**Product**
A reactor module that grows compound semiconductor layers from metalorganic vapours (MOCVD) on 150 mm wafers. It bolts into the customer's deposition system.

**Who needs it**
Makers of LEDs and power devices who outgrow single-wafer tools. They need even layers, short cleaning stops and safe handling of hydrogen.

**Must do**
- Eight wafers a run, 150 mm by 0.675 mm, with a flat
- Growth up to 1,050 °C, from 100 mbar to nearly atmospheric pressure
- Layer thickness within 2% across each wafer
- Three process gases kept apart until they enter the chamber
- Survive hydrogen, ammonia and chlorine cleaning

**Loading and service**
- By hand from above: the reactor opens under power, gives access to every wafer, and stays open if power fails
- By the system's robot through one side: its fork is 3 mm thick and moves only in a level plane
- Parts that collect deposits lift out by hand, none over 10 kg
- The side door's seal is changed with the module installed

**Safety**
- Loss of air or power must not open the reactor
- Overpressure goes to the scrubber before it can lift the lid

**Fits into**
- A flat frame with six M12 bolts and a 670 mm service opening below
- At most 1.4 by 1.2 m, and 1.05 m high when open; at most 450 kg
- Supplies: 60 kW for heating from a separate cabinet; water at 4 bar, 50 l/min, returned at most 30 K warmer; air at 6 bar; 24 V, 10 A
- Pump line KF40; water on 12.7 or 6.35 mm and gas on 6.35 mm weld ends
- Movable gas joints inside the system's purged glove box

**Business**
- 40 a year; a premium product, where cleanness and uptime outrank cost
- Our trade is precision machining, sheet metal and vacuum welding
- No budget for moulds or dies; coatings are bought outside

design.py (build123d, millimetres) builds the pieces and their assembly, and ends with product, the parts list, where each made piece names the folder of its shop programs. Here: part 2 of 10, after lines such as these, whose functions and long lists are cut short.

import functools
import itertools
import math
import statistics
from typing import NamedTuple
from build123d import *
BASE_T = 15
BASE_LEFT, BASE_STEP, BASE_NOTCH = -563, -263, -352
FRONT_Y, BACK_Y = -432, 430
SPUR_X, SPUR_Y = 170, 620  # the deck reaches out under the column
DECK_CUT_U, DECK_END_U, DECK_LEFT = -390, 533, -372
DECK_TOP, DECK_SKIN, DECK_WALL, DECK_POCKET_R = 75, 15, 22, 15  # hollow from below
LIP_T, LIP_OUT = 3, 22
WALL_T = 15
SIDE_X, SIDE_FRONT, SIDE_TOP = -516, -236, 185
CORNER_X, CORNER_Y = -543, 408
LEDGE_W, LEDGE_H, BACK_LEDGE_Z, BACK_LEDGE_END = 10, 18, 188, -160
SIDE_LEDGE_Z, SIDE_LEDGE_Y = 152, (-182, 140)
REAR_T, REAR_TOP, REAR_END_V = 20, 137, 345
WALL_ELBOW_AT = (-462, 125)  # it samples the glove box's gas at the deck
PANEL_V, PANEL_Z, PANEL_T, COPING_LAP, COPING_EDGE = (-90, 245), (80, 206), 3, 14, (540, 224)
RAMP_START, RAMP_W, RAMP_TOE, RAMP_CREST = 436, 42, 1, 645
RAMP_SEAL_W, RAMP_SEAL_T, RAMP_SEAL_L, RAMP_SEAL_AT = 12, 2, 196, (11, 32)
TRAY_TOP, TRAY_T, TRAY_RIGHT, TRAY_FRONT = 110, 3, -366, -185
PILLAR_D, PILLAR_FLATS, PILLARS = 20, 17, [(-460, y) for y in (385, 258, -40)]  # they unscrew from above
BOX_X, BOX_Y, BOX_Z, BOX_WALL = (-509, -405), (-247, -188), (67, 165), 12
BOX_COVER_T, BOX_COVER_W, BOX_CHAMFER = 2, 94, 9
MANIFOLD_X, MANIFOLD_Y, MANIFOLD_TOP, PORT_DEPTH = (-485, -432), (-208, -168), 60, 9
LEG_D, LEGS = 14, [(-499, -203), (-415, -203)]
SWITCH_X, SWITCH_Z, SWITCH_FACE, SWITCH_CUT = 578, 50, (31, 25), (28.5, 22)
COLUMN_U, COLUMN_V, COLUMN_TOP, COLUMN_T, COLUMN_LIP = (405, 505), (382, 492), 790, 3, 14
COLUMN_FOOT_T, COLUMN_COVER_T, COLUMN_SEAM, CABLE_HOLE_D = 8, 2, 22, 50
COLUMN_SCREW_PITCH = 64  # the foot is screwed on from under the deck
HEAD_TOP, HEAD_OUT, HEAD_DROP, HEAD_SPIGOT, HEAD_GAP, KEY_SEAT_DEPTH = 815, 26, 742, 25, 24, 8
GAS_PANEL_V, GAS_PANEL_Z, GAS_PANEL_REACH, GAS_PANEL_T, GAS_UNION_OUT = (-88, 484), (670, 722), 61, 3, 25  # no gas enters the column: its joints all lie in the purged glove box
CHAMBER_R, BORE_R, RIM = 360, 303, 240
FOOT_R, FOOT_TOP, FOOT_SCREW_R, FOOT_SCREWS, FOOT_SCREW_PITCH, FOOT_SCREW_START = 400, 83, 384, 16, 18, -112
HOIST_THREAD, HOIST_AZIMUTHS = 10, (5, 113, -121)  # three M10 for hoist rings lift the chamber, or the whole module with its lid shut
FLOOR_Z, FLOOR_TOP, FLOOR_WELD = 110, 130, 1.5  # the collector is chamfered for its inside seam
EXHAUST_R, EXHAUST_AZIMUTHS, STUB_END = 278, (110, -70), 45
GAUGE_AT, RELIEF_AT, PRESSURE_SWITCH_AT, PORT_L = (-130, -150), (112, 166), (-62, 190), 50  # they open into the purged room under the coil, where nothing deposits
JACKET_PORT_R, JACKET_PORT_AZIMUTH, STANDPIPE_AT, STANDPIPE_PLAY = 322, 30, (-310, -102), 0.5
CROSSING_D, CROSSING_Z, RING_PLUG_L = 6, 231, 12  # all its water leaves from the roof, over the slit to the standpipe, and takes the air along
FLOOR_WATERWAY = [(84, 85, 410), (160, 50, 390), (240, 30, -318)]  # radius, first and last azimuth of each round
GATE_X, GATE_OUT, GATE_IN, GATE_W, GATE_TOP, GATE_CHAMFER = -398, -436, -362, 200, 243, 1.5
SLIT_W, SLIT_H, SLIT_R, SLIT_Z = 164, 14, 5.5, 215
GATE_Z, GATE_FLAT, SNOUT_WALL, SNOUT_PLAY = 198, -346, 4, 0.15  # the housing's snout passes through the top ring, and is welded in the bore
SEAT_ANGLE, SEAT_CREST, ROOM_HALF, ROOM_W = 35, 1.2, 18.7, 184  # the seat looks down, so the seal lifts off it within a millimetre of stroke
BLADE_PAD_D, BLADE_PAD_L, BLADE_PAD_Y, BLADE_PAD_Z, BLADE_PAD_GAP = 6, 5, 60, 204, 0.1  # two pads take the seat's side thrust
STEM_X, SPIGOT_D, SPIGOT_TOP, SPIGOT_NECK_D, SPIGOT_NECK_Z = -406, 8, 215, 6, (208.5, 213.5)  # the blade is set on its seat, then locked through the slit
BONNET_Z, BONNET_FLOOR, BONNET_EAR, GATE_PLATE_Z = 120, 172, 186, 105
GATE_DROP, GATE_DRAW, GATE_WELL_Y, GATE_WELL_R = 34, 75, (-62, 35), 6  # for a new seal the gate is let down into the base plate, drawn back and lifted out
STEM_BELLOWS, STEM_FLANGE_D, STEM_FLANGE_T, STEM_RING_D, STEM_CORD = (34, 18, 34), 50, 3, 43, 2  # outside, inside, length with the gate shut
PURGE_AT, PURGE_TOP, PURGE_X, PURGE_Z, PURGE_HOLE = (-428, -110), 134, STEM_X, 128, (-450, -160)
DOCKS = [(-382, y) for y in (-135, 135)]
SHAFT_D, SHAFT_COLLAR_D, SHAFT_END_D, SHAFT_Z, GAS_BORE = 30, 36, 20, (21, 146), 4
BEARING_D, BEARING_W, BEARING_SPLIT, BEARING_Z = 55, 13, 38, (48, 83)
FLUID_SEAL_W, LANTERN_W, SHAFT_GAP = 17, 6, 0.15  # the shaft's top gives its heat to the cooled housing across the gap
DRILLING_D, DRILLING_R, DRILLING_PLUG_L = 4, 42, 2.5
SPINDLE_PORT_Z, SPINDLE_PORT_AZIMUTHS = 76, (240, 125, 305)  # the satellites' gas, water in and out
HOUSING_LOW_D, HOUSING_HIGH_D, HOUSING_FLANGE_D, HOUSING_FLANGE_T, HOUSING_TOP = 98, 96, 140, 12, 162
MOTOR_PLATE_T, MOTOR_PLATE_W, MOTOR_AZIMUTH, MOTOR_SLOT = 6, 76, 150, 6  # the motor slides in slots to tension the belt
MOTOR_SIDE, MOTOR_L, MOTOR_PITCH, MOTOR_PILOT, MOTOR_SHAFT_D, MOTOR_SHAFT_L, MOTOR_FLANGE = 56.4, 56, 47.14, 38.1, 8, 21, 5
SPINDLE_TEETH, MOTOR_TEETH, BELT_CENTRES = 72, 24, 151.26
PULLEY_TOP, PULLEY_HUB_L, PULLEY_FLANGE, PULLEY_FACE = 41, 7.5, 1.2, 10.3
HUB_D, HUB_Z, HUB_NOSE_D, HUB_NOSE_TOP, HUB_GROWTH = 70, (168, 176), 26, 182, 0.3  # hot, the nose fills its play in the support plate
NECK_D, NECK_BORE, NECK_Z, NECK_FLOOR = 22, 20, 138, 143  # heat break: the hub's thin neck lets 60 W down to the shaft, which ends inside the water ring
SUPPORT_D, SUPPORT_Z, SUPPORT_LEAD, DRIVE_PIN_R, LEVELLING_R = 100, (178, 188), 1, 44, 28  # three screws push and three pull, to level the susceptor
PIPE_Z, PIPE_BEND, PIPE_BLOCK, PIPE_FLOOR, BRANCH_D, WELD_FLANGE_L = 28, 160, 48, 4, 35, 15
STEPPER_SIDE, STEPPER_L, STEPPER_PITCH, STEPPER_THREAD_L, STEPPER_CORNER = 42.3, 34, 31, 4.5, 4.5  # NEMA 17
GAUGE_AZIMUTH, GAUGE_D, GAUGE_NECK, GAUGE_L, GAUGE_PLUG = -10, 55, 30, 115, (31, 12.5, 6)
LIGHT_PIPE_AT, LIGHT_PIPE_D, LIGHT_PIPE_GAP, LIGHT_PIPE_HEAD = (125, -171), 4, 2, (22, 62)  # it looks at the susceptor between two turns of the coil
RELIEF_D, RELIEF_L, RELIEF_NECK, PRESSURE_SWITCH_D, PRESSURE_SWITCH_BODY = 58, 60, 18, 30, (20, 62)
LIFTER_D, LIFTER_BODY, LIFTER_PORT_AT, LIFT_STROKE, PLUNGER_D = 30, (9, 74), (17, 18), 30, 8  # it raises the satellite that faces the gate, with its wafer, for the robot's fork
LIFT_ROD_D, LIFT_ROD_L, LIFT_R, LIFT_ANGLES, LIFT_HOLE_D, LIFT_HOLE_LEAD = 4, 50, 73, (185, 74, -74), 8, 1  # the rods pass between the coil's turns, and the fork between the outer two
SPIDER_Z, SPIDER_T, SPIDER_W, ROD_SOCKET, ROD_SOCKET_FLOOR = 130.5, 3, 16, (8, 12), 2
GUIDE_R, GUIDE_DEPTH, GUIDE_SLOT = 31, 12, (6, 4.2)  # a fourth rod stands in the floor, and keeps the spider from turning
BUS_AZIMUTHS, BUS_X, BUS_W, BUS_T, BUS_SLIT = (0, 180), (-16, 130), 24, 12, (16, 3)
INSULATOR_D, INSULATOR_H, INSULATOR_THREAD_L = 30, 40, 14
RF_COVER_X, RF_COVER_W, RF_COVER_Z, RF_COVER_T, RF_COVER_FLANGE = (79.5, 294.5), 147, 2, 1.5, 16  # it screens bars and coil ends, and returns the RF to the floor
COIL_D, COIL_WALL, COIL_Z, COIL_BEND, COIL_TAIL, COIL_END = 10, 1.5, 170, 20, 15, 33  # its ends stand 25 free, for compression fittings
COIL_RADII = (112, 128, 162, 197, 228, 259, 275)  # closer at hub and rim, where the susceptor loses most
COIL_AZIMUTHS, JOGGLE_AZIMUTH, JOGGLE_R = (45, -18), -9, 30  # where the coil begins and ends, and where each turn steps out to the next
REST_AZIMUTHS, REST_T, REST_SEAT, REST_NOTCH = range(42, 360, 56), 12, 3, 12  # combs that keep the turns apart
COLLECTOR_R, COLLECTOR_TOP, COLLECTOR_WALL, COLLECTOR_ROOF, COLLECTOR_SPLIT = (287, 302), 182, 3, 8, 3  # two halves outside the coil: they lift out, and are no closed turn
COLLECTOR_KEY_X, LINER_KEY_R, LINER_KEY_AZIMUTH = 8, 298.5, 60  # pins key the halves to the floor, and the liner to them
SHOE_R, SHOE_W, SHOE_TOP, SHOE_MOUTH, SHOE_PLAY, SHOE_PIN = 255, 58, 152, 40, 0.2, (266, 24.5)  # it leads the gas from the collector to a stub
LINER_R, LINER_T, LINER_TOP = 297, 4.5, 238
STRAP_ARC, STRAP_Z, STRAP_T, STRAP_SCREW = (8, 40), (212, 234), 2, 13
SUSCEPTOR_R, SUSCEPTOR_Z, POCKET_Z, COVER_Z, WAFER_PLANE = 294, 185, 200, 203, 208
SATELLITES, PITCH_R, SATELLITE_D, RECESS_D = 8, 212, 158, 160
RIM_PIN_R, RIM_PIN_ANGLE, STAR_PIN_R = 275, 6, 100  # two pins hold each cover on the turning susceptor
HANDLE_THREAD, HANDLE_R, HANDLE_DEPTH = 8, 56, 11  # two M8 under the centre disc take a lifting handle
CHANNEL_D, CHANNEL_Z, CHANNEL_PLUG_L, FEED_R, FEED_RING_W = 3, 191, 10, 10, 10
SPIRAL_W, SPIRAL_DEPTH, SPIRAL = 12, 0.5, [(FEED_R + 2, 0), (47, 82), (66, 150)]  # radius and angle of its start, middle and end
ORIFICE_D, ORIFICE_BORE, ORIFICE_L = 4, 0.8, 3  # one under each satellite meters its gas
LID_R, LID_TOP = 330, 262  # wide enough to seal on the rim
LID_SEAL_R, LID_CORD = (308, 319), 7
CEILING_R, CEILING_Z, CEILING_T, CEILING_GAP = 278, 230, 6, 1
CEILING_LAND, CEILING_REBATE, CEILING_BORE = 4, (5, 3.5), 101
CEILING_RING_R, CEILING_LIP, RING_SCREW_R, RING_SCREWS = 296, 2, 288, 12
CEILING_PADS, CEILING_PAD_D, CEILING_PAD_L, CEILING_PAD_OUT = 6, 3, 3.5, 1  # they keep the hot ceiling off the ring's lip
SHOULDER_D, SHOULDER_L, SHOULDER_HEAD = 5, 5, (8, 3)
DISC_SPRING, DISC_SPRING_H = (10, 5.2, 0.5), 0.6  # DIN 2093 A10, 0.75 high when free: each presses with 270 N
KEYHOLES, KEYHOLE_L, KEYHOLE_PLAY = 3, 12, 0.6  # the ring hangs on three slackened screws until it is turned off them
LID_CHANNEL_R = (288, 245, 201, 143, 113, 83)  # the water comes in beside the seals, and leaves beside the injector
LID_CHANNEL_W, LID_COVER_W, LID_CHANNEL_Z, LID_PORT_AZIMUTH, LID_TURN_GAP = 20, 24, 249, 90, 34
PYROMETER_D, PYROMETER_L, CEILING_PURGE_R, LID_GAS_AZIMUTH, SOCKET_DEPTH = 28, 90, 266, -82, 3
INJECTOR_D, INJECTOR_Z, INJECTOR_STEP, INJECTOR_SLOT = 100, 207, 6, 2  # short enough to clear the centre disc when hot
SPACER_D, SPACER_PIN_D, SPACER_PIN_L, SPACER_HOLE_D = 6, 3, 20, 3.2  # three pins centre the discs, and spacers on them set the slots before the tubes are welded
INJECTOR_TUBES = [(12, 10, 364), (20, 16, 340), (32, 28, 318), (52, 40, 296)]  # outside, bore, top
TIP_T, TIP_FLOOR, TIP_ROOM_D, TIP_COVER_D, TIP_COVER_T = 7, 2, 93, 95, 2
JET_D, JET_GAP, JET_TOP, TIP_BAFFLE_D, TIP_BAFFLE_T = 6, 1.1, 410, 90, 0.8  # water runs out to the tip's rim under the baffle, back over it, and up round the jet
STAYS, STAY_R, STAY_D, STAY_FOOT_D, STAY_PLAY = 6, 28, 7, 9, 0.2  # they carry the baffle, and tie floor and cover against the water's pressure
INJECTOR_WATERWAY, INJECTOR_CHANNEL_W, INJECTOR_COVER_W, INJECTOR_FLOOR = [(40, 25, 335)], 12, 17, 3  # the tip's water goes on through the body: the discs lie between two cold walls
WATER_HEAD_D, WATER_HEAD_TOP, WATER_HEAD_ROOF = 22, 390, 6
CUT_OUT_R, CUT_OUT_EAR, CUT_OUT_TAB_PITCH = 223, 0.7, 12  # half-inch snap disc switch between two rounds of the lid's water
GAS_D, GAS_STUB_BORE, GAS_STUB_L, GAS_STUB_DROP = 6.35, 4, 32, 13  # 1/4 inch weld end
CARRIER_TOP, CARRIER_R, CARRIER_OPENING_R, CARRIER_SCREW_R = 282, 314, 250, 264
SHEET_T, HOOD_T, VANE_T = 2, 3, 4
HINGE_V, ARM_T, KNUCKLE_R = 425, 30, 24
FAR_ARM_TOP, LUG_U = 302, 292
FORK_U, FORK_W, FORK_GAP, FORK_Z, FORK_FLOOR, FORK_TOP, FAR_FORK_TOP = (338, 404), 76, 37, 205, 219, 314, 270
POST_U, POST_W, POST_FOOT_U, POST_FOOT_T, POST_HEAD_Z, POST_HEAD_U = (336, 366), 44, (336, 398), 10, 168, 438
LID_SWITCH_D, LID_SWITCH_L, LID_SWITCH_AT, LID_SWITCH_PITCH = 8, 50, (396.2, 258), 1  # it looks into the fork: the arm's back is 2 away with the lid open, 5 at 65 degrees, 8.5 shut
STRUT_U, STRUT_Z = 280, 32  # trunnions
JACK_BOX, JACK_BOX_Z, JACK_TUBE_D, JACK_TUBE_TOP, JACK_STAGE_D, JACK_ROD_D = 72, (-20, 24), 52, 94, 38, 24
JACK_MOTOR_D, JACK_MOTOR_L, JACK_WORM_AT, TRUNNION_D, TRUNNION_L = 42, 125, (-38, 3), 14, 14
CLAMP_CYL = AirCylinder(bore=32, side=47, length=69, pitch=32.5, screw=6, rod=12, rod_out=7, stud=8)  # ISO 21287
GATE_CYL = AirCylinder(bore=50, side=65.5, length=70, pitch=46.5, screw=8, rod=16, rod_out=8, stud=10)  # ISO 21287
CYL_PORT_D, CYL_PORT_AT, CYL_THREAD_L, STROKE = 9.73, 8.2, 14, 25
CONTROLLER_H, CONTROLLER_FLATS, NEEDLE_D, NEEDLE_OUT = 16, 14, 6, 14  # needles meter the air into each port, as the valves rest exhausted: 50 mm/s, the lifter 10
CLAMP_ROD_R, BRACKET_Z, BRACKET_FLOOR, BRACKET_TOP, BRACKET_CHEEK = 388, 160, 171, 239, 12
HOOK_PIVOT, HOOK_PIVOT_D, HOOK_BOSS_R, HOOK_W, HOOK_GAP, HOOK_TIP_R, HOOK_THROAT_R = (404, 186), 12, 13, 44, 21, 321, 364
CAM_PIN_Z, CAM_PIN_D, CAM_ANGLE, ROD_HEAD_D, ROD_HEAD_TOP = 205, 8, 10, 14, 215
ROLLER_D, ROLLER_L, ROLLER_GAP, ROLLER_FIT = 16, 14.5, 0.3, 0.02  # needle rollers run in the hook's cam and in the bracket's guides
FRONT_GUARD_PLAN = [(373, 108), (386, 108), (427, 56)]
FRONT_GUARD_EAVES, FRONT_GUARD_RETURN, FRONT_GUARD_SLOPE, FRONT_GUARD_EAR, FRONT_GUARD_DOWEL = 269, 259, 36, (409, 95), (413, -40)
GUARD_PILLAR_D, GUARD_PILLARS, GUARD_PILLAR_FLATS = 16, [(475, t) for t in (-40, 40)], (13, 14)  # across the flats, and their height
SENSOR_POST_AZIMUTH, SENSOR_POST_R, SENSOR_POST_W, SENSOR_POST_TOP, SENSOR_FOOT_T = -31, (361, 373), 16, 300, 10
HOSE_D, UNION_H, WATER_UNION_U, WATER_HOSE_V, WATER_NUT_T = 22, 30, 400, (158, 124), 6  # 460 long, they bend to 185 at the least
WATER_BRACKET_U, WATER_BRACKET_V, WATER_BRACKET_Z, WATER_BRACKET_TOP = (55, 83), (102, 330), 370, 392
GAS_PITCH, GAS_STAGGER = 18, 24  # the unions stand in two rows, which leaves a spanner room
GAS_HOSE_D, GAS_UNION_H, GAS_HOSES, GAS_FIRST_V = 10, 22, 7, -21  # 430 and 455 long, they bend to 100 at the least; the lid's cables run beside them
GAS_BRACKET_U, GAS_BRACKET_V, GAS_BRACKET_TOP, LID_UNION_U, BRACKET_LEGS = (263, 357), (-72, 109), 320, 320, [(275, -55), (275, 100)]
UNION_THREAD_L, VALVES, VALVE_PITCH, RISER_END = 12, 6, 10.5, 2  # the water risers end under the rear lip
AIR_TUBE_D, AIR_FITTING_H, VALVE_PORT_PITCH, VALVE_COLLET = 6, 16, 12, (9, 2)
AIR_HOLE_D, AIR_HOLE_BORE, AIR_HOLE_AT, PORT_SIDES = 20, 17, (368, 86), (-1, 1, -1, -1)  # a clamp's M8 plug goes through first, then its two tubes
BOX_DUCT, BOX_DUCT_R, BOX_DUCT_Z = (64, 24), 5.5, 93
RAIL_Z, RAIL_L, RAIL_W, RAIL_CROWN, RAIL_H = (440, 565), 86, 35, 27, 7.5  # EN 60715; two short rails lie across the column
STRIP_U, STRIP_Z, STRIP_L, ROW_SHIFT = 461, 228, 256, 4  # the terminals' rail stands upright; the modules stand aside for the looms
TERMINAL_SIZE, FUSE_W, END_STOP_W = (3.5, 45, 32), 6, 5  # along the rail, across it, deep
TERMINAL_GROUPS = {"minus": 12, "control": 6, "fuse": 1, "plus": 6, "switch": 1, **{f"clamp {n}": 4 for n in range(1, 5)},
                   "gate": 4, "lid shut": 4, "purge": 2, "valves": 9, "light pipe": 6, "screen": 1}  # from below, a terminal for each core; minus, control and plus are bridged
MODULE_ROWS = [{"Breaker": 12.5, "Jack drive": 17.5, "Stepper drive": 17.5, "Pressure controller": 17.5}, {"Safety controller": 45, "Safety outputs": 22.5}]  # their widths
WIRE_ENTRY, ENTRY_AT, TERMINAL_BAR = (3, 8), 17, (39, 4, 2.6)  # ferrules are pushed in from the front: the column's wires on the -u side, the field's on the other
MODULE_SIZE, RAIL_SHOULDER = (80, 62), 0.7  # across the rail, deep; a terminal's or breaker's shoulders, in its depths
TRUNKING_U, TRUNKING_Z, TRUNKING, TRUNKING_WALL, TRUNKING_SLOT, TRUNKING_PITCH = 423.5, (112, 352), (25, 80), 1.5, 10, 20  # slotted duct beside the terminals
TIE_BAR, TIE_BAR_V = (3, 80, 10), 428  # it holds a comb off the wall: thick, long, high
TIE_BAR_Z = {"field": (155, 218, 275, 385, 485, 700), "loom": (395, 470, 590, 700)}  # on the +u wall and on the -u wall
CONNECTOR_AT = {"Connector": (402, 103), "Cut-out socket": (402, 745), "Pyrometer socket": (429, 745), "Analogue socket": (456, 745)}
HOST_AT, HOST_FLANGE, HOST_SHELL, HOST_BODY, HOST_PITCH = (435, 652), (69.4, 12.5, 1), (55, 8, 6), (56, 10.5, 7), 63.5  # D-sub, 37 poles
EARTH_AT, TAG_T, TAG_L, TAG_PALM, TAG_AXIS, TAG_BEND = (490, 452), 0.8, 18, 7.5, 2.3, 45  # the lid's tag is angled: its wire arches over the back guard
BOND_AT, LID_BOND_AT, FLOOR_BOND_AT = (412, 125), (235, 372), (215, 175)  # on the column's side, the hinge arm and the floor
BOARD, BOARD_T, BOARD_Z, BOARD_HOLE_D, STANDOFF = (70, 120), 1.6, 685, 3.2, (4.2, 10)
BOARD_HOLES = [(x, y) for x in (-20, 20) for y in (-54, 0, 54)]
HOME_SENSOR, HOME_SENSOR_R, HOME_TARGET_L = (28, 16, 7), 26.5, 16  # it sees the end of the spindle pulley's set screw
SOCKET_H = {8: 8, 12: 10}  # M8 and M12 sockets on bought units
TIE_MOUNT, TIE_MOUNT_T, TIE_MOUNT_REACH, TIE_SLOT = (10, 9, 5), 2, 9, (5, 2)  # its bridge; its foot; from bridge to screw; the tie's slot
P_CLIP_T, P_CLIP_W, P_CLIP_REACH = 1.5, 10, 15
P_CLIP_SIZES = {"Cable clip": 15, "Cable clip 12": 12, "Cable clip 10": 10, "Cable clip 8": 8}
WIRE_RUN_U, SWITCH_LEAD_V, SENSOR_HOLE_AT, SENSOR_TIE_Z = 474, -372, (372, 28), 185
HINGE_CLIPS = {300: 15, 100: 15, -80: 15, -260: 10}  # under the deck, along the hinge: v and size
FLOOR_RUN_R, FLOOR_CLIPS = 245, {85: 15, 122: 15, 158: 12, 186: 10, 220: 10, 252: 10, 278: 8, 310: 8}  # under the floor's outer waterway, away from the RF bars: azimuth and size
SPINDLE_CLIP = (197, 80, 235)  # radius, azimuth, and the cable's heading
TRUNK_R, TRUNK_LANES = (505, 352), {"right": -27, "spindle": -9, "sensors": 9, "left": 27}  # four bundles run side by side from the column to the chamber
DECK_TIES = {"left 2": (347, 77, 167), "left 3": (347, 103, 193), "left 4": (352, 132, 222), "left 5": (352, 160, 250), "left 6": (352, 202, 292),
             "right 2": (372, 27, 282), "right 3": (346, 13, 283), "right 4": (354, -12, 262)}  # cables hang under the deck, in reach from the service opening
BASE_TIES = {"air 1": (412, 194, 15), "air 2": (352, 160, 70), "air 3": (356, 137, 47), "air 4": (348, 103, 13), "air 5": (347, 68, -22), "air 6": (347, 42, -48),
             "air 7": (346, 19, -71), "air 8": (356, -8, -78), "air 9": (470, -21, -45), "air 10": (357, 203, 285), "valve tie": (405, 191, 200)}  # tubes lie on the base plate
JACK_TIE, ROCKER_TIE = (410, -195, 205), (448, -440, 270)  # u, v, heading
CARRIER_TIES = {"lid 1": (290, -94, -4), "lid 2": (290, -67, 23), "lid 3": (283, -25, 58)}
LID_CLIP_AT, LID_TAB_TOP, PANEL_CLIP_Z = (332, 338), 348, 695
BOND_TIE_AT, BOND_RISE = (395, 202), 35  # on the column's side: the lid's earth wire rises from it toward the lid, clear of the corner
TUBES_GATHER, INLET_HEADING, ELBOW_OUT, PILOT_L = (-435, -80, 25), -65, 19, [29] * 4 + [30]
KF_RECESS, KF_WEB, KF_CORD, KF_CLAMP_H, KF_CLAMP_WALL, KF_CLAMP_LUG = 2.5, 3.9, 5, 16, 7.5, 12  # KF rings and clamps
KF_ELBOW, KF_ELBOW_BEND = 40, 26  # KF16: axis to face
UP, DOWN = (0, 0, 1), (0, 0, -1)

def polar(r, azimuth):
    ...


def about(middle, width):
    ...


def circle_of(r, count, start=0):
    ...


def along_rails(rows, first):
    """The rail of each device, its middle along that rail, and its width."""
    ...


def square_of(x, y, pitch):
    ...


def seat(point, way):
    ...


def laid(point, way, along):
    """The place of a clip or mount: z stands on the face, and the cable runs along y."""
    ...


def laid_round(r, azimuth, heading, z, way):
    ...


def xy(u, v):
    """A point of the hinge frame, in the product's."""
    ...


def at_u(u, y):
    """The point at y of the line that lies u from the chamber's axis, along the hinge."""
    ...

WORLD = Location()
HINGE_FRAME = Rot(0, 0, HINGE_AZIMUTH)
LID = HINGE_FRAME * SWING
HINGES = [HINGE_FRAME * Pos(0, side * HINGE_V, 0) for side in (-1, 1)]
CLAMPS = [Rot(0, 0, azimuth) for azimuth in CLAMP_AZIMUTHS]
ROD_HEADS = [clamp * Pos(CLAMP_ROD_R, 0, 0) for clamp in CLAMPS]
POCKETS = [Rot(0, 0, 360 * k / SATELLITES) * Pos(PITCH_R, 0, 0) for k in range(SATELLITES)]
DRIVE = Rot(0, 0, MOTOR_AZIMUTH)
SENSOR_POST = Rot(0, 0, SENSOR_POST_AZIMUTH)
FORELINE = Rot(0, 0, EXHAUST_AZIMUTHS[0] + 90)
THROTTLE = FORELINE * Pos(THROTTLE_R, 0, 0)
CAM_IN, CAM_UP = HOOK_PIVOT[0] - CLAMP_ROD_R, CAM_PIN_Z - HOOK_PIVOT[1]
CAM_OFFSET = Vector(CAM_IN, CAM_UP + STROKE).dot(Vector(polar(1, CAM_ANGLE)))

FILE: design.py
HOOK_SWING = math.degrees(math.atan2(CAM_UP, CAM_IN) - math.acos(CAM_OFFSET / math.hypot(CAM_IN, CAM_UP))) - CAM_ANGLE
HOOK_OPEN = Pos(HOOK_PIVOT[0], 0, HOOK_PIVOT[1]) * Rot(0, HOOK_SWING, 0) * Pos(-HOOK_PIVOT[0], 0, -HOOK_PIVOT[1])
BRACKET_W = HOOK_W + 2 + 2 * BRACKET_CHEEK
CYLINDERS = [clamp * Pos(CLAMP_ROD_R, 0, BRACKET_Z - CLAMP_CYL.length) * Rot(0, 0, 90 + 90 * side) for clamp, side in zip(CLAMPS, PORT_SIDES)] + [Pos(STEM_X, 0, GATE_PLATE_Z - GATE_CYL.length)]
CYLINDER_SIZES = [CLAMP_CYL] * len(CLAMPS) + [GATE_CYL]
ROLLER_PLACES = [head * seat((0, side * t, CAM_PIN_Z), (0, side, 0)) for head in ROD_HEADS for t in (HOOK_W / 2 - ROLLER_L, HOOK_W / 2 + ROLLER_GAP) for side in (-1, 1)]
AIR_HOLES = [tuple((clamp * Pos(AIR_HOLE_AT[0], side * AIR_HOLE_AT[1], 0)).position)[:2] for clamp, side in zip(CLAMPS, PORT_SIDES)]

RAMP_ANGLE = math.degrees(math.atan2(REAR_TOP - DECK_TOP - RAMP_TOE, RAMP_CREST - RAMP_START))
RAMP_FACE = Pos((RAMP_START + RAMP_CREST) / 2, FRONT_Y, (REAR_TOP + DECK_TOP + RAMP_TOE) / 2) * Rot(0, -RAMP_ANGLE, 0)
RAMP_SEALS = [RAMP_FACE * Pos(0, y, 0) * Rot(0, 0, turn) for y, turn in zip(RAMP_SEAL_AT, (0, 180))]
GATE_SEAT = Pos(GATE_X, 0, SLIT_Z) * Rot(0, SEAT_ANGLE, 0)
BLADE_PADS = [seat((GATE_X - ROOM_HALF + BLADE_PAD_GAP, side * BLADE_PAD_Y, BLADE_PAD_Z), (1, 0, 0)) for side in (-1, 1)]
COIL_LEADS = [tuple(Vector(COIL_RADII[end], side * (COIL_BEND + COIL_TAIL)).rotate(Axis.Z, COIL_AZIMUTHS[end]))[:2] for end, side in ((0, -1), (-1, 1))]
COLLECTORS = [Rot(0, 0, azimuth) for azimuth in EXHAUST_AZIMUTHS]
FLOOR_PINS = [tuple((half * Pos(x, side * y)).position)[:2] for half in COLLECTORS for x, y in (SHOE_PIN, (COLLECTOR_KEY_X, sum(COLLECTOR_R) / 2)) for side in (-1, 1)]
LINER_KEYS = [azimuth + side * LINER_KEY_AZIMUTH for azimuth in EXHAUST_AZIMUTHS for side in (-1, 1)][:3]  # three of the four seats have a pin: the liner fits one way only
EXHAUSTS = [polar(EXHAUST_R, azimuth) for azimuth in EXHAUST_AZIMUTHS]
ELBOW_FACE = PIPE_Z + PIPE_BLOCK / 2 - SOCKET_DEPTH + WELD_FLANGE_L
ELBOWS = [FORELINE * Pos(0, side * EXHAUST_R, 0) for side in (-1, 1)]
PUMP_PORT = THROTTLE * seat((SOCKET_DEPTH - PIPE_BLOCK / 2 - WELD_FLANGE_L, 0, PIPE_Z), (1, 0, 0))
PORT_FACE = FLOOR_TOP - PORT_L
GAUGE_ELBOW = Pos(*GAUGE_AT, PORT_FACE - KF_WEB - KF_ELBOW) * Rot(0, 0, GAUGE_AZIMUTH)
GAUGE = GAUGE_ELBOW * Pos(KF_ELBOW + KF_WEB, 0, 0) * Rot(0, 90, 90)
LIGHT_PIPE = Pos(*LIGHT_PIPE_AT, PORT_FACE - KF_WEB) * Rot(180, 0, 0)
LIFTER_AT = (-PITCH_R, 0)
LIFTER = Pos(*LIFTER_AT, PORT_FACE - KF_WEB) * Rot(180, 0, 0)
LIFTER_PORT = Plane((-LIFTER_PORT_AT[0], 0, LIFTER_PORT_AT[1]), x_dir=UP, z_dir=(-1, 0, 0)).location
PLUNGER_OUT, LIFT_ROD_Z = SPIDER_Z - LIFTER.position.Z, SPIDER_Z + ROD_SOCKET_FLOOR
SPIDER, LIFT_RODS, GUIDE = POCKETS[SATELLITES // 2], [polar(LIFT_R, angle) for angle in LIFT_ANGLES], polar(GUIDE_R, LIFT_ANGLES[0])
LIFT_HOLES = [tuple((pocket * Pos(point)).position)[:2] for pocket in POCKETS for point in LIFT_RODS]
*RODS_AT, GUIDE_AT = [tuple((SPIDER * Pos(point)).position)[:2] for point in (*LIFT_RODS, GUIDE)]
RELIEF = Pos(*RELIEF_AT, ELBOW_FACE) * Rot(180, 0, 0)
PRESSURE_SWITCH = Pos(*PRESSURE_SWITCH_AT, PORT_FACE - KF_WEB) * Rot(180, 0, 0)
RF_COVER_MID = sum(RF_COVER_X) / 2
COVER_SWITCH_PLACE = Pos(RF_COVER_MID, -RF_COVER_W / 2, FLOOR_Z) * Rot(180, 0, 0)
BUS_BARS = [Pos(*lead, FLOOR_Z - INSULATOR_H) * Rot(0, 0, azimuth) for lead, azimuth in zip(COIL_LEADS, BUS_AZIMUTHS)]
REST_PLACES = [Rot(0, 0, azimuth) for azimuth in REST_AZIMUTHS]
JACKET_PORTS, STANDPIPE_TOP = [polar(JACKET_PORT_R, JACKET_PORT_AZIMUTH), STANDPIPE_AT], CROSSING_Z - CROSSING_D / 2
RING_PLUG = seat((STANDPIPE_AT[0], math.sqrt(CHAMBER_R ** 2 - (STANDPIPE_AT[0] - CROSSING_D / 2) ** 2), CROSSING_Z), (0, -1, 0))
GATE_WELL_X = (STEM_X - GATE_CYL.side / 2 - GATE_DRAW - 1, DECK_LEFT)
LID_WATERWAY = [(r, *(LID_PORT_AZIMUTH + gap, LID_PORT_AZIMUTH + 360 - gap)[::(-1) ** k])
                for k, r in enumerate(LID_CHANNEL_R) for gap in [math.degrees(math.asin(LID_TURN_GAP / 2 / r))]]
FLOOR_PORTS, LID_PORTS, INJECTOR_PORTS = ([polar(way[0][0], way[0][1]), polar(way[-1][0], way[-1][2])] for way in (FLOOR_WATERWAY, LID_WATERWAY, INJECTOR_WATERWAY))
DRILLINGS = [polar(DRILLING_R, azimuth) for azimuth in SPINDLE_PORT_AZIMUTHS]
SPINDLE_PORTS = [Rot(0, 0, azimuth) * seat((HOUSING_LOW_D / 2 - SOCKET_DEPTH, 0, SPINDLE_PORT_Z), (1, 0, 0)) for azimuth in SPINDLE_PORT_AZIMUTHS]
HOIST_POINTS = [polar(FOOT_SCREW_R, azimuth) for azimuth in HOIST_AZIMUTHS]
CHANNEL_AZIMUTH = math.degrees(math.atan2(FEED_R, PITCH_R))  # the channels pass beside the satellites' pivots
ORIFICES, ORIFICE_Z = circle_of(PITCH_R, SATELLITES, CHANNEL_AZIMUTH), POCKET_Z - SPIRAL_DEPTH - ORIFICE_L
HANDLE_HOLES = circle_of(HANDLE_R, 2, CHANNEL_AZIMUTH + 90 + 180 / SATELLITES)
LID_GAS_PORTS = [polar(r, LID_GAS_AZIMUTH) for r in (CEILING_PURGE_R, sum(LID_SEAL_R) / 2)]  # to the ceiling's gap, and from the room between the seals
DRIVE_PINS, STAR_PINS = (circle_of(r, 2, 180 / SATELLITES) for r in (DRIVE_PIN_R, STAR_PIN_R))
COVER_PINS = STAR_PINS + [pin for side in (-1, 1) for pin in circle_of(RIM_PIN_R, SATELLITES, 180 / SATELLITES + side * RIM_PIN_ANGLE)]
FLUID_SEAL_Z = [BEARING_Z[1] + BEARING_W + k * (FLUID_SEAL_W + LANTERN_W) for k in (0, 1)]
LANTERN_Z = FLUID_SEAL_Z[1] - LANTERN_W / 2
SHAFT_FLAT, SHAFT_FLAT_Z = 0.5, (SHAFT_Z[0] - 1, PULLEY_TOP - 0.5)  # for the pulley's set screw
STEM_BELLOWS_Z = BONNET_Z + STEM_FLANGE_T
CEILING_SEAT = CEILING_Z + CEILING_T + CEILING_GAP
CEILING_RIM_Z, RING_SEAT_Z = CEILING_Z + CEILING_REBATE[1], RIM - SHOULDER_L + DISC_SPRING_H
CEILING_PADS_AT = circle_of(CEILING_R - CEILING_PAD_D / 2, CEILING_PADS, 180 / RING_SCREWS)
KEYHOLE_EYES = [tuple(Vector(RING_SCREW_R, KEYHOLE_L).rotate(Axis.Z, 360 * k / KEYHOLES))[:2] for k in range(KEYHOLES)]
TIP_TOP, TIP_BAFFLE_Z = INJECTOR_Z + TIP_T, INJECTOR_Z + TIP_FLOOR + JET_GAP
SLOTS_Z = [TIP_TOP + k * INJECTOR_STEP for k in range(3)]
STAYS_AT = circle_of(STAY_R, STAYS)
SPACERS_AT, SPACER_PIN_Z = STAYS_AT[1::2], (TIP_TOP + SLOTS_Z[2] + INJECTOR_SLOT - SPACER_PIN_L) / 2
GAS_STUBS = [(bore / 2 + 0.5, 0, top - GAS_STUB_DROP) for _, bore, top in INJECTOR_TUBES[1:]]
WATER_OUTLET = (WATER_HEAD_D / 2 - SOCKET_DEPTH, 0, WATER_HEAD_TOP - GAS_STUB_DROP)
CUT_OUT = Pos(0, -CUT_OUT_R, LID_TOP)
COLUMN_MID_U, COLUMN_MID_V, BOX_MID_X, BOX_MID_Z = (sum(span) / 2 for span in (COLUMN_U, COLUMN_V, BOX_X, BOX_Z))
WATER_UNIONS = [xy(WATER_UNION_U, v) for v in WATER_HOSE_V]
LID_WATER_UNIONS = [seat((WATER_BRACKET_U[0], v, WATER_BRACKET_Z), (1, 0, 0)) for v in WATER_HOSE_V]
RISER_NOTCH_U, RISER_NOTCH_V = (WATER_UNION_U - HOSE_D, WATER_UNION_U + HOSE_D), (WATER_HOSE_V[1] - HOSE_D, WATER_HOSE_V[0] + HOSE_D)
VALVE_X = [BOX_MID_X + VALVE_PITCH * (k - (VALVES - 1) / 2) for k in range(VALVES)]
AIR_INLETS = [xy(470, -400), xy(490, -412)]
GAS_HOSE_V = [GAS_FIRST_V + GAS_PITCH * k for k in range(GAS_HOSES)]
GAS_ROWS = [(GAS_STAGGER * (k % 2), v) for k, v in enumerate(GAS_HOSE_V, 1)]
LID_UNIONS_AT, PANEL_UNIONS_AT = ([(first + u, v) for u, v in GAS_ROWS] for first in (LID_UNION_U, COLUMN_U[1] + GAS_UNION_OUT))
LAMP_AT = (COLUMN_U[0] + 19, 315)
RAIL_V = COLUMN_V[1] - COLUMN_T
RAILS = [HINGE_FRAME * Pos(COLUMN_MID_U, RAIL_V, z) * Rot(0, 90, 0) for z in RAIL_Z]

STRIP = HINGE_FRAME * Pos(STRIP_U, RAIL_V, STRIP_Z)
ROWS = [rail * Pos(0, 0, ROW_SHIFT) for rail in RAILS] + [STRIP]
MODULES = along_rails(MODULE_ROWS, 0)
TERMINALS = along_rails([{name: FUSE_W if name == "fuse" else count * TERMINAL_SIZE[0] for name, count in TERMINAL_GROUPS.items()}], len(RAILS))
FEED_THROUGH = [(name, n) for name, count in TERMINAL_GROUPS.items() if name not in ("fuse", "screen") for n in range(1, count + 1)]
ROW_L = [sum(width for rail, _, width in (TERMINALS | MODULES).values() if rail == k) for k in range(len(ROWS))]
ENTRY_Y = -RAIL_H - RAIL_SHOULDER * TERMINAL_SIZE[2]
TERMINAL_BAR_AT = (0, ENTRY_Y + WIRE_ENTRY[1] + TERMINAL_BAR[1] / 2, 0)
BREAKER_ENTRIES = [seat((side * MODULE_SIZE[0] / 2, -RAIL_H - MODULE_SIZE[1] / 3, 0), (side, 0, 0)) for side in (-1, 1)]  # above, below
TRUNKING_SLOTS = range(TRUNKING_Z[0] + TRUNKING_PITCH // 2, TRUNKING_Z[1], TRUNKING_PITCH)
TIE_BARS = {f"{wall} {n}": Pos(u, TIE_BAR_V, z) * Rot(0, 0, turn) for wall, u, turn in (("field", COLUMN_U[1] - COLUMN_T, 180), ("loom", COLUMN_U[0] + COLUMN_T, 0))
            for n, z in enumerate(TIE_BAR_Z[wall], 1)}
CONNECTORS = {name: Plane((COLUMN_U[1], *at), x_dir=(0, 1, 0), z_dir=(1, 0, 0)).location for name, at in CONNECTOR_AT.items()}
HOST_SOCKET = Plane((COLUMN_U[1], *HOST_AT), x_dir=(0, 1, 0), z_dir=(1, 0, 0)).location
HOST_POSTS = [(x, 0) for x in about(0, HOST_PITCH)]
BOND = Pos(COLUMN_U[1], *BOND_AT) * Rot(0, 90, 180)
LAMP = seat((LAMP_AT[0], COLUMN_V[0] - COLUMN_COVER_T, LAMP_AT[1]), (0, -1, 0))
PANEL_U = DECK_END_U - REAR_T - PANEL_T
WALL_ELBOW = Pos(DECK_END_U - REAR_T, *WALL_ELBOW_AT) * Rot(0, -90, 0)
SWITCH_BLOCK_U = POST_HEAD_U - 20
STRUT_SLOT, CABLE_HOLE, LEAD_HOLE = xy(STRUT_U - 8, -HINGE_V), xy(COLUMN_MID_U, COLUMN_MID_V), xy(SWITCH_BLOCK_U, SWITCH_LEAD_V)
KEY_SEATS = [(COLUMN_U[0] + 18, COLUMN_V[1] - 12), (COLUMN_U[1] - 18, COLUMN_V[1] - 12)]
GAS_UNIONS = [HINGE_FRAME * Pos(*point, GAS_PANEL_Z[1]) * Rot(180, 0, 0) for point in PANEL_UNIONS_AT]
LID_UNIONS = [LID * Pos(*point, GAS_BRACKET_TOP) for point in LID_UNIONS_AT]
LID_SWITCH = HINGES[0] * seat((LID_SWITCH_AT[0], 0, LID_SWITCH_AT[1]), (1, 0, 0))
BOARD_PLACE = Pos(COLUMN_MID_U, COLUMN_V[1] - STANDOFF[1], BOARD_Z) * Rot(90, 0, 0)
ROCKER = Pos(SWITCH_X, FRONT_Y, SWITCH_Z) * Rot(90, 0, 0)
SENSOR_HOLE = tuple((SENSOR_POST * Pos(SENSOR_HOLE_AT)).position)[:2]
DECK_UNDER = DECK_TOP - DECK_SKIN
TRUNK = Rot(0, 0, math.degrees(math.atan2(*CABLE_HOLE[::-1])))
TIE_MOUNTS = {  # by the piece that they are screwed to
    "deck": {**{f"{name} 1": TRUNK * laid((TRUNK_R[0], t, DECK_UNDER), DOWN, (-1, 0, 0)) for name, t in TRUNK_LANES.items()},
             **{f"{name} 2": TRUNK * laid((TRUNK_R[1], TRUNK_LANES[name], DECK_UNDER), DOWN, (-1, 0, 0)) for name in ("spindle", "sensors")},
             **{name: laid_round(*at, DECK_UNDER, DOWN) for name, at in DECK_TIES.items()},
             **{name: HINGE_FRAME * laid((u, v, DECK_UNDER), DOWN, polar(1, heading)) for name, (u, v, heading) in (("jack tie", JACK_TIE), ("rocker tie", ROCKER_TIE))}},
    "base": {name: laid_round(*at, BASE_T, UP) for name, at in BASE_TIES.items()},
    "carrier": {name: LID * laid_round(*at, CARRIER_TOP, UP) for name, at in CARRIER_TIES.items()},
    "hinge post": {"hinge post": HINGES[0] * laid((SWITCH_BLOCK_U, FORK_W / 2, POST_HEAD_Z + 2 * TIE_MOUNT_REACH), (0, 1, 0), UP)},
    "sensor post": {"sensor post": SENSOR_POST * laid((sum(SENSOR_POST_R) / 2, SENSOR_POST_W / 2, SENSOR_TIE_Z), (0, 1, 0), UP)},
    "column": {"bond tie": HINGE_FRAME * laid((COLUMN_U[1], *BOND_TIE_AT), (1, 0, 0), (0, *polar(1, 180 - BOND_RISE)))},
}
TIE_PLACES = {name: place for mounts in TIE_MOUNTS.values() for name, place in mounts.items()}
LOOP_CLIP_D = P_CLIP_SIZES["Cable clip 10"]
LID_LEAD_V = GAS_BRACKET_V[0] - P_CLIP_T - LOOP_CLIP_D / 2
P_CLIPS = {  # by their screws: place and size
    "cable clips": {f"hinge {n}": (HINGE_FRAME * laid((WIRE_RUN_U, v, DECK_UNDER), DOWN, (0, -1, 0)), d) for n, (v, d) in enumerate(HINGE_CLIPS.items(), 1)},
    "floor clips": {**{f"floor {n}": (laid_round(FLOOR_RUN_R, azimuth, azimuth - 90, FLOOR_Z, DOWN), d) for n, (azimuth, d) in enumerate(FLOOR_CLIPS.items(), 1)},
                    "spindle clip": (laid_round(*SPINDLE_CLIP, FLOOR_Z, DOWN), P_CLIP_SIZES["Cable clip 8"])},
    "lid clip": {"lid clip": (LID * laid((LID_CLIP_AT[0], GAS_BRACKET_V[0], LID_CLIP_AT[1]), (0, -1, 0), DOWN), LOOP_CLIP_D)},
    "panel clip": {"panel clip": (HINGE_FRAME * laid((COLUMN_U[1], LID_LEAD_V, PANEL_CLIP_Z), (-1, 0, 0), DOWN), LOOP_CLIP_D)},
}
CLIP_PLACES = {name: clip for clips in P_CLIPS.values() for name, clip in clips.items()}

# The feet of the bought units' sockets, each in its unit's frame
MOTOR_SOCKET, ENCODER_SOCKET = seat((0, MOTOR_SIDE / 2, 14 - MOTOR_L), (0, 1, 0)), seat((MOTOR_SIDE / 2, 0, 14 - MOTOR_L), (1, 0, 0))
THROTTLE_SOCKET = seat((STEPPER_SIDE / 2, 0, 12 - STEPPER_L), (1, 0, 0))
JACK_SOCKET = seat((JACK_WORM_AT[0], JACK_BOX / 2 + JACK_MOTOR_L + 4, JACK_WORM_AT[1]), (0, 1, 0))
LIFTER_SOCKET = seat((0, -LIFTER_D / 2, 28), (0, -1, 0))
PRESSURE_SOCKET = Rot(0, 0, -25) * seat((PRESSURE_SWITCH_D / 2, 0, sum(PRESSURE_SWITCH_BODY) / 2), (1, 0, 0))
LIGHT_PIPE_SOCKET = Rot(0, 0, -25) * seat((PYROMETER_D / 2, 0, LIGHT_PIPE_HEAD[1] - 12), (1, 0, 0))
PYROMETER_SOCKET = Pos(0, 0, PYROMETER_L)
PURGE_SOCKET = seat((GATE_OUT - 4, PURGE_AT[1], PURGE_Z), (-1, 0, 0))
M8_MOUTH, M12_MOUTH = (Pos(0, 0, high) for high in SOCKET_H.values())
VALVE_FACE = BOX_Y[1] - BOX_WALL - 16
VALVE_PORTS = [[seat((x, VALVE_FACE, z), (0, 1, 0)) for z in about(BOX_DUCT_Z, VALVE_PORT_PITCH)] for x in VALVE_X]  # below to shut, above to open
CYLINDER_PORTS = [cylinder * Plane((0, -size.side / 2, z), x_dir=way, z_dir=(0, -1, 0)).location
                  for cylinder, size in zip(CYLINDERS, CYLINDER_SIZES) for z, way in ((CYL_PORT_AT, UP), (size.length - CYL_PORT_AT, DOWN))]  # to shut, to open
CONTROLLERS = CYLINDER_PORTS[1::2] + [LIFTER * LIFTER_PORT]
*AIR_TEES, LIFTER_FITTING = [controller * Pos(0, 0, CONTROLLER_H) for controller in CONTROLLERS]
DECK_PORTS = [Plane((*inlet, DECK_UNDER), x_dir=polar(1, INLET_HEADING), z_dir=DOWN).location for inlet in AIR_INLETS]
EARTH_TAGS = [*[HINGE_FRAME * place for place in (Pos(*EARTH_AT, DECK_TOP + COLUMN_FOOT_T) * Rot(0, 0, 180), BOND * Rot(0, 0, -90), BOND * Pos(0, 0, -COLUMN_T) * Rot(180, 0, 0))],
              Pos(*FLOOR_BOND_AT, FLOOR_Z) * Rot(180, 0, 180)]
LID_TAG = LID * Pos(*LID_BOND_AT, FAR_ARM_TOP) * Rot(0, 0, -90)
DECK_DOWELS = [(-130, FRONT_Y + DECK_WALL / 2 + 1), (20, BACK_Y - DECK_WALL / 2)]
POST_DOWELS = [(sum(POST_U) / 2 + 4, v) for v in (-12, 12)]
GUARD_DOWEL = tuple((CLAMPS[0] * Pos(FRONT_GUARD_DOWEL)).position)[:2]
PILLAR_PLACES = [clamp * Pos(pillar) for clamp in CLAMPS[2:] for pillar in GUARD_PILLARS]
GUARD_ROOF = CLAMPS[0] * Pos(FRONT_GUARD_PLAN[2][0] + SHEET_T / 2, 0, FRONT_GUARD_EAVES) * Rot(0, FRONT_GUARD_SLOPE, 0)


# ---- Screws: each set is named once, and gives the holes of both pieces, the copies and the step
class Screws(NamedTuple):
    head: str
    d: int
    length: int
    seats: list
    frames: tuple = (WORLD,)

    @property
    def piece(self):
        return f"{self.head} screw M{self.d}x{self.length}"


def seats(points, z, way=UP):
    return [seat((*point, z), way) for point in points]


STANDARD = {"Cap": "ISO4762", "Button": "ISO7380", "Set": "ISO4026", "Stud": "ROD"}
CAP_HEAD = {3: (5.5, 2.5), 4: (7, 3), 5: (8.5, 4), 6: (10, 5), 8: (13, 6)}  # diameter, key
BUTTON_HEAD = {3: (5.7, 1.65, 2), 4: (7.6, 2.2, 2.5), 5: (9.5, 2.75, 3), 6: (10.5, 3.3, 4), 8: (14, 4.4, 5)}  # diameter, height, key
CLEARANCE = {3: 3.4, 4: 4.5, 5: 5.5, 6: 6.6, 8: 9}
COUNTERBORE = {3: 6.5, 4: 8, 5: 10, 6: 11, 8: 15}
PITCH = {3: 0.5, 4: 0.7, 5: 0.8, 6: 1, 8: 1.25, 10: 1.5}
UNDER_BASE = 9  # depth of the counterbores in the base plate
EDGE = DECK_WALL / 2

SCREWS = {  # those in the spindle's drive, the jack, the hinges and the clamps go in with thread locker
    "deck": Screws("Cap", 8, 20, seats([*[(x, FRONT_Y + EDGE + 1) for x in (-250, -10, 230, 470)], *[(x, BACK_Y - EDGE) for x in (-340, -100, 140)],
                                        (DECK_LEFT + EDGE, 200), at_u(DECK_CUT_U + EDGE, -220), (SPUR_X + 40, SPUR_Y - EDGE)], UNDER_BASE, DOWN)),
    "side wall": Screws("Cap", 6, 20, seats([(SIDE_X - WALL_T / 2, y) for y in (-200, -10, 180, 370)], UNDER_BASE, DOWN)),
    "back wall": Screws("Cap", 6, 20, seats([(x, BACK_Y + WALL_T / 2) for x in (-470, -270, -70, 130)], UNDER_BASE, DOWN)),
    "corner post": Screws("Cap", 6, 20, seats([((CORNER_X + SIDE_X) / 2, CORNER_Y + y) for y in (9, 28)], UNDER_BASE, DOWN)),
    "valve box": Screws("Cap", 6, 65, seats(LEGS, UNDER_BASE, DOWN)),
    "air manifold": Screws("Cap", 6, 20, seats([(sum(MANIFOLD_X) / 2 + x, MANIFOLD_Y[0] + 10) for x in (-16, 16)], UNDER_BASE, DOWN)),
    "base edge": Screws("Button", 8, 12, seats([(BASE_LEFT + 12, y) for y in (373, 217, 61, -203)], BASE_T)),
    "base earth": Screws("Button", 5, 10, [seat((108, FRONT_Y + 2, BASE_T / 2), (0, -1, 0))]),
    "deck earth": Screws("Button", 6, 12, [seat((639, FRONT_Y, 46), (0, -1, 0))]),
    "wall earth": Screws("Button", 6, 12, [seat((SIDE_X - WALL_T, y, z), (-1, 0, 0)) for y, z in ((-18, 136), (-212, 148))]),
    "post earth": Screws("Button", 6, 12, [seat(((CORNER_X + SIDE_X - WALL_T) / 2, CORNER_Y, 136), (0, -1, 0))]),
    "deck top": Screws("Button", 8, 12, seats([(220, -390)], DECK_TOP)),
    "rear lip": Screws("Button", 6, 12, seats([(560, FRONT_Y + EDGE), *[at_u(DECK_END_U - EDGE, y) for y in (-340, -30, 280, 590)], (280, SPUR_Y - EDGE)], BASE_T - LIP_T, DOWN)),
    "tray": Screws("Cap", 8, 16, seats(PILLARS, TRAY_TOP)),
    "docking posts": Screws("Cap", 8, 110, seats(DOCKS, UNDER_BASE, DOWN)),
    "side ledge": Screws("Cap", 6, 25, [seat((SIDE_X - WALL_T, y, SIDE_LEDGE_Z + LEDGE_H / 2), (-1, 0, 0)) for y in (-45, 125)]),
    "back ledge": Screws("Cap", 6, 25, [seat((x, BACK_Y + WALL_T, BACK_LEDGE_Z + LEDGE_H / 2), (0, 1, 0)) for x in (-480, -335, -190)]),
    "rear wall": Screws("Cap", 6, 70, seats([xy(DECK_END_U - REAR_T / 2, v) for v in range(-470, REAR_END_V, 114)], BASE_T + 7, DOWN)),
    "rear earth": Screws("Button", 6, 12, [seat((DECK_END_U - REAR_T, -496, 116), (-1, 0, 0))], (HINGE_FRAME,)),
    "rear panel": Screws("Button", 5, 10, [seat((PANEL_U, v, REAR_TOP - 14), (-1, 0, 0)) for v in (-70, 30, 130, 230)], (HINGE_FRAME,)),
    "coping": Screws("Button", 3, 5, [seat((PANEL_U - SHEET_T, v, PANEL_Z[1] - COPING_LAP / 2), (-1, 0, 0)) for v in range(-70, PANEL_V[1], 50)], (HINGE_FRAME,)),
    "ramp": Screws("Cap", 6, 25, seats([(x, FRONT_Y + RAMP_W - 10) for x in (550, 615)], DECK_TOP - DECK_SKIN, DOWN)),
    "ramp seals": Screws("Button", 5, 10, seats([(20, 0)], 0), tuple(RAMP_SEALS)),
    "box cover": Screws("Button", 5, 10, [seat((x, BOX_Y[0] - BOX_COVER_T, z), (0, -1, 0)) for x in (BOX_MID_X - 40, BOX_MID_X + 40) for z in (BOX_Z[0] + 10, BOX_Z[1] - 19)]),
    "valve terminal": Screws("Button", 5, 20, [seat((BOX_MID_X + x, BOX_Y[1], BOX_MID_Z + 15), (0, 1, 0)) for x in (-22, 22)]),
    "column": Screws("Cap", 8, 25, seats(square_of(COLUMN_MID_U, COLUMN_MID_V, COLUMN_SCREW_PITCH), DECK_TOP - DECK_SKIN, DOWN), (HINGE_FRAME,)),
    **{name: Screws("Button", 3, 5, [seat((u, COLUMN_V[0] - COLUMN_COVER_T, z), (0, -1, 0)) for u in (COLUMN_U[0] + 11, COLUMN_U[1] - 11) for z in heights], (HINGE_FRAME,))
       for name, heights in (("column cover", (110, 213, 355)), ("drive cover", (385, 493, 601)), ("board cover", (627, 750)))},
    "gas panel": Screws("Button", 5, 8, [seat((COLUMN_U[1] + GAS_PANEL_T, COLUMN_MID_V + v, GAS_PANEL_Z[0] + z), (1, 0, 0)) for v in (-35, 35) for z in (10, 35)], (HINGE_FRAME,)),
    "board": Screws("Button", 3, 6, seats(BOARD_HOLES, BOARD_T), (HINGE_FRAME * BOARD_PLACE,)),
    "earth": Screws("Button", 5, 8, seats([EARTH_AT], DECK_TOP + COLUMN_FOOT_T + TAG_T), (HINGE_FRAME,)),
    "column bond": Screws("Button", 5, 10, seats([(0, 0)], TAG_T), (HINGE_FRAME * BOND,)),
    "lid bond": Screws("Button", 5, 8, seats([LID_BOND_AT], FAR_ARM_TOP + TAG_T), (LID,)),
    "floor bond": Screws("Button", 5, 8, seats([FLOOR_BOND_AT], FLOOR_Z - TAG_T, DOWN)),
    **{name: Screws("Button", 5, 10 if len(clips) > 1 else 12, seats([(P_CLIP_REACH, 0)], 2 * P_CLIP_T), tuple(place for place, _ in clips.values())) for name, clips in P_CLIPS.items()},
    **{f"{name} ties": Screws("Button", 4, 6 if name == "column" else 10, seats([(0, -TIE_MOUNT_REACH)], TIE_MOUNT_T), tuple(mounts.values())) for name, mounts in TIE_MOUNTS.items()},
    "rail": Screws("Button", 3, 4, [seat((0, -1, z), (0, -1, 0)) for z in (-20, 20)], tuple(RAILS)),
    "terminal rail": Screws("Button", 3, 4, [seat((0, -1, z), (0, -1, 0)) for z in (-110, 0, 110)], (STRIP,)),
    "trunking": Screws("Button", 3, 5, [seat((TRUNKING_U + 4, RAIL_V - TRUNKING_WALL, z), (0, -1, 0)) for z in TRUNKING_SLOTS[1::3]], (HINGE_FRAME,)),
    "column head": Screws("Button", 6, 12, [seat((COLUMN_U[1], COLUMN_MID_V + v, COLUMN_TOP - HEAD_SPIGOT / 2), (1, 0, 0)) for v in (-35, 15)], (HINGE_FRAME,)),
    "chamber": Screws("Cap", 8, 20, seats([polar(FOOT_SCREW_R, FOOT_SCREW_START + k * FOOT_SCREW_PITCH) for k in range(FOOT_SCREWS)], FOOT_TOP)),
    "bonnet": Screws("Cap", 5, 20, seats([(GATE_X + x, y * (GATE_W / 2 - 8)) for x in (-30, 30) for y in (-1, 1)], BONNET_EAR, DOWN)),
    "gate earth": Screws("Button", 4, 6, [seat((x, GATE_W / 2 - 21, z), (-1, 0, 0)) for x, z in ((GATE_OUT, GATE_Z + 5), (GATE_OUT + 2, BONNET_EAR), (GATE_OUT + 2, BONNET_Z + 20))]),
    "gate plate": Screws("Cap", 6, 25, seats([(STEM_X + x, y) for x in (-15, 15) for y in (-40, 40)], GATE_PLATE_Z, DOWN)),
    "gate cylinder": Screws("Cap", 8, 16, seats(square_of(STEM_X, 0, GATE_CYL.pitch), BONNET_Z - 8.5)),
    "gate blade": Screws("Set", 5, 6, [seat((STEM_X - SPIGOT_NECK_D / 2 - 6, 0, sum(SPIGOT_NECK_Z) / 2), (-1, 0, 0))]),
    "purge valve": Screws("Cap", 4, 30, [seat((x, -GATE_W / 2 - 20, PURGE_Z), (0, -1, 0)) for x in (PURGE_X - 8, PURGE_X + 8)]),
    "spindle": Screws("Cap", 6, 25, seats(circle_of(HOUSING_FLANGE_D / 2 - 7, 4, MOTOR_AZIMUTH + 45), FLOOR_Z - HOUSING_FLANGE_T, DOWN)),
    "motor plate": Screws("Cap", 4, 16, seats(circle_of((MOTOR_PLATE_W + BEARING_D) / 4, 4, 45), BEARING_Z[0] - MOTOR_PLATE_T, DOWN), (DRIVE,)),
    "motor": Screws("Cap", 5, 20, seats(square_of(BELT_CENTRES, 0, MOTOR_PITCH), BEARING_Z[0] + MOTOR_FLANGE), (DRIVE,)),
    "home sensor": Screws("Button", 3, 12, seats([(HOME_SENSOR_R + 19, t) for t in (-4.5, 4.5)], BEARING_Z[0] - MOTOR_PLATE_T - HOME_SENSOR[2], DOWN), (DRIVE,)),
    "spindle pulley": Screws("Set", 4, HOME_TARGET_L, [seat((SHAFT_END_D / 2 - 0.5 + HOME_TARGET_L, 0, PULLEY_TOP - PULLEY_HUB_L / 2), (1, 0, 0))]),
    "motor pulley": Screws("Set", 4, 4, [seat((BELT_CENTRES + MOTOR_SHAFT_D / 2 - 0.5 + 4, 0, PULLEY_TOP - PULLEY_HUB_L / 2), (1, 0, 0))], (DRIVE,)),
    "hub": Screws("Vented", 4, 10, seats(circle_of(6, 2), NECK_FLOOR)),
    "levelling": Screws("Moly set", 5, 10, seats(circle_of(LEVELLING_R, 3, 30), HUB_Z[1] + 10)),
    "support": Screws("Moly cap", 4, 16, seats(circle_of(LEVELLING_R, 3, 90), SUPPORT_Z[1] - 5)),
    "liner strap": Screws("Alumina button", 4, 6, [seat((*polar(LINER_R - STRAP_T - 0.03, STRAP_SCREW), sum(STRAP_Z) / 2), (*polar(-1, STRAP_SCREW), 0))]),
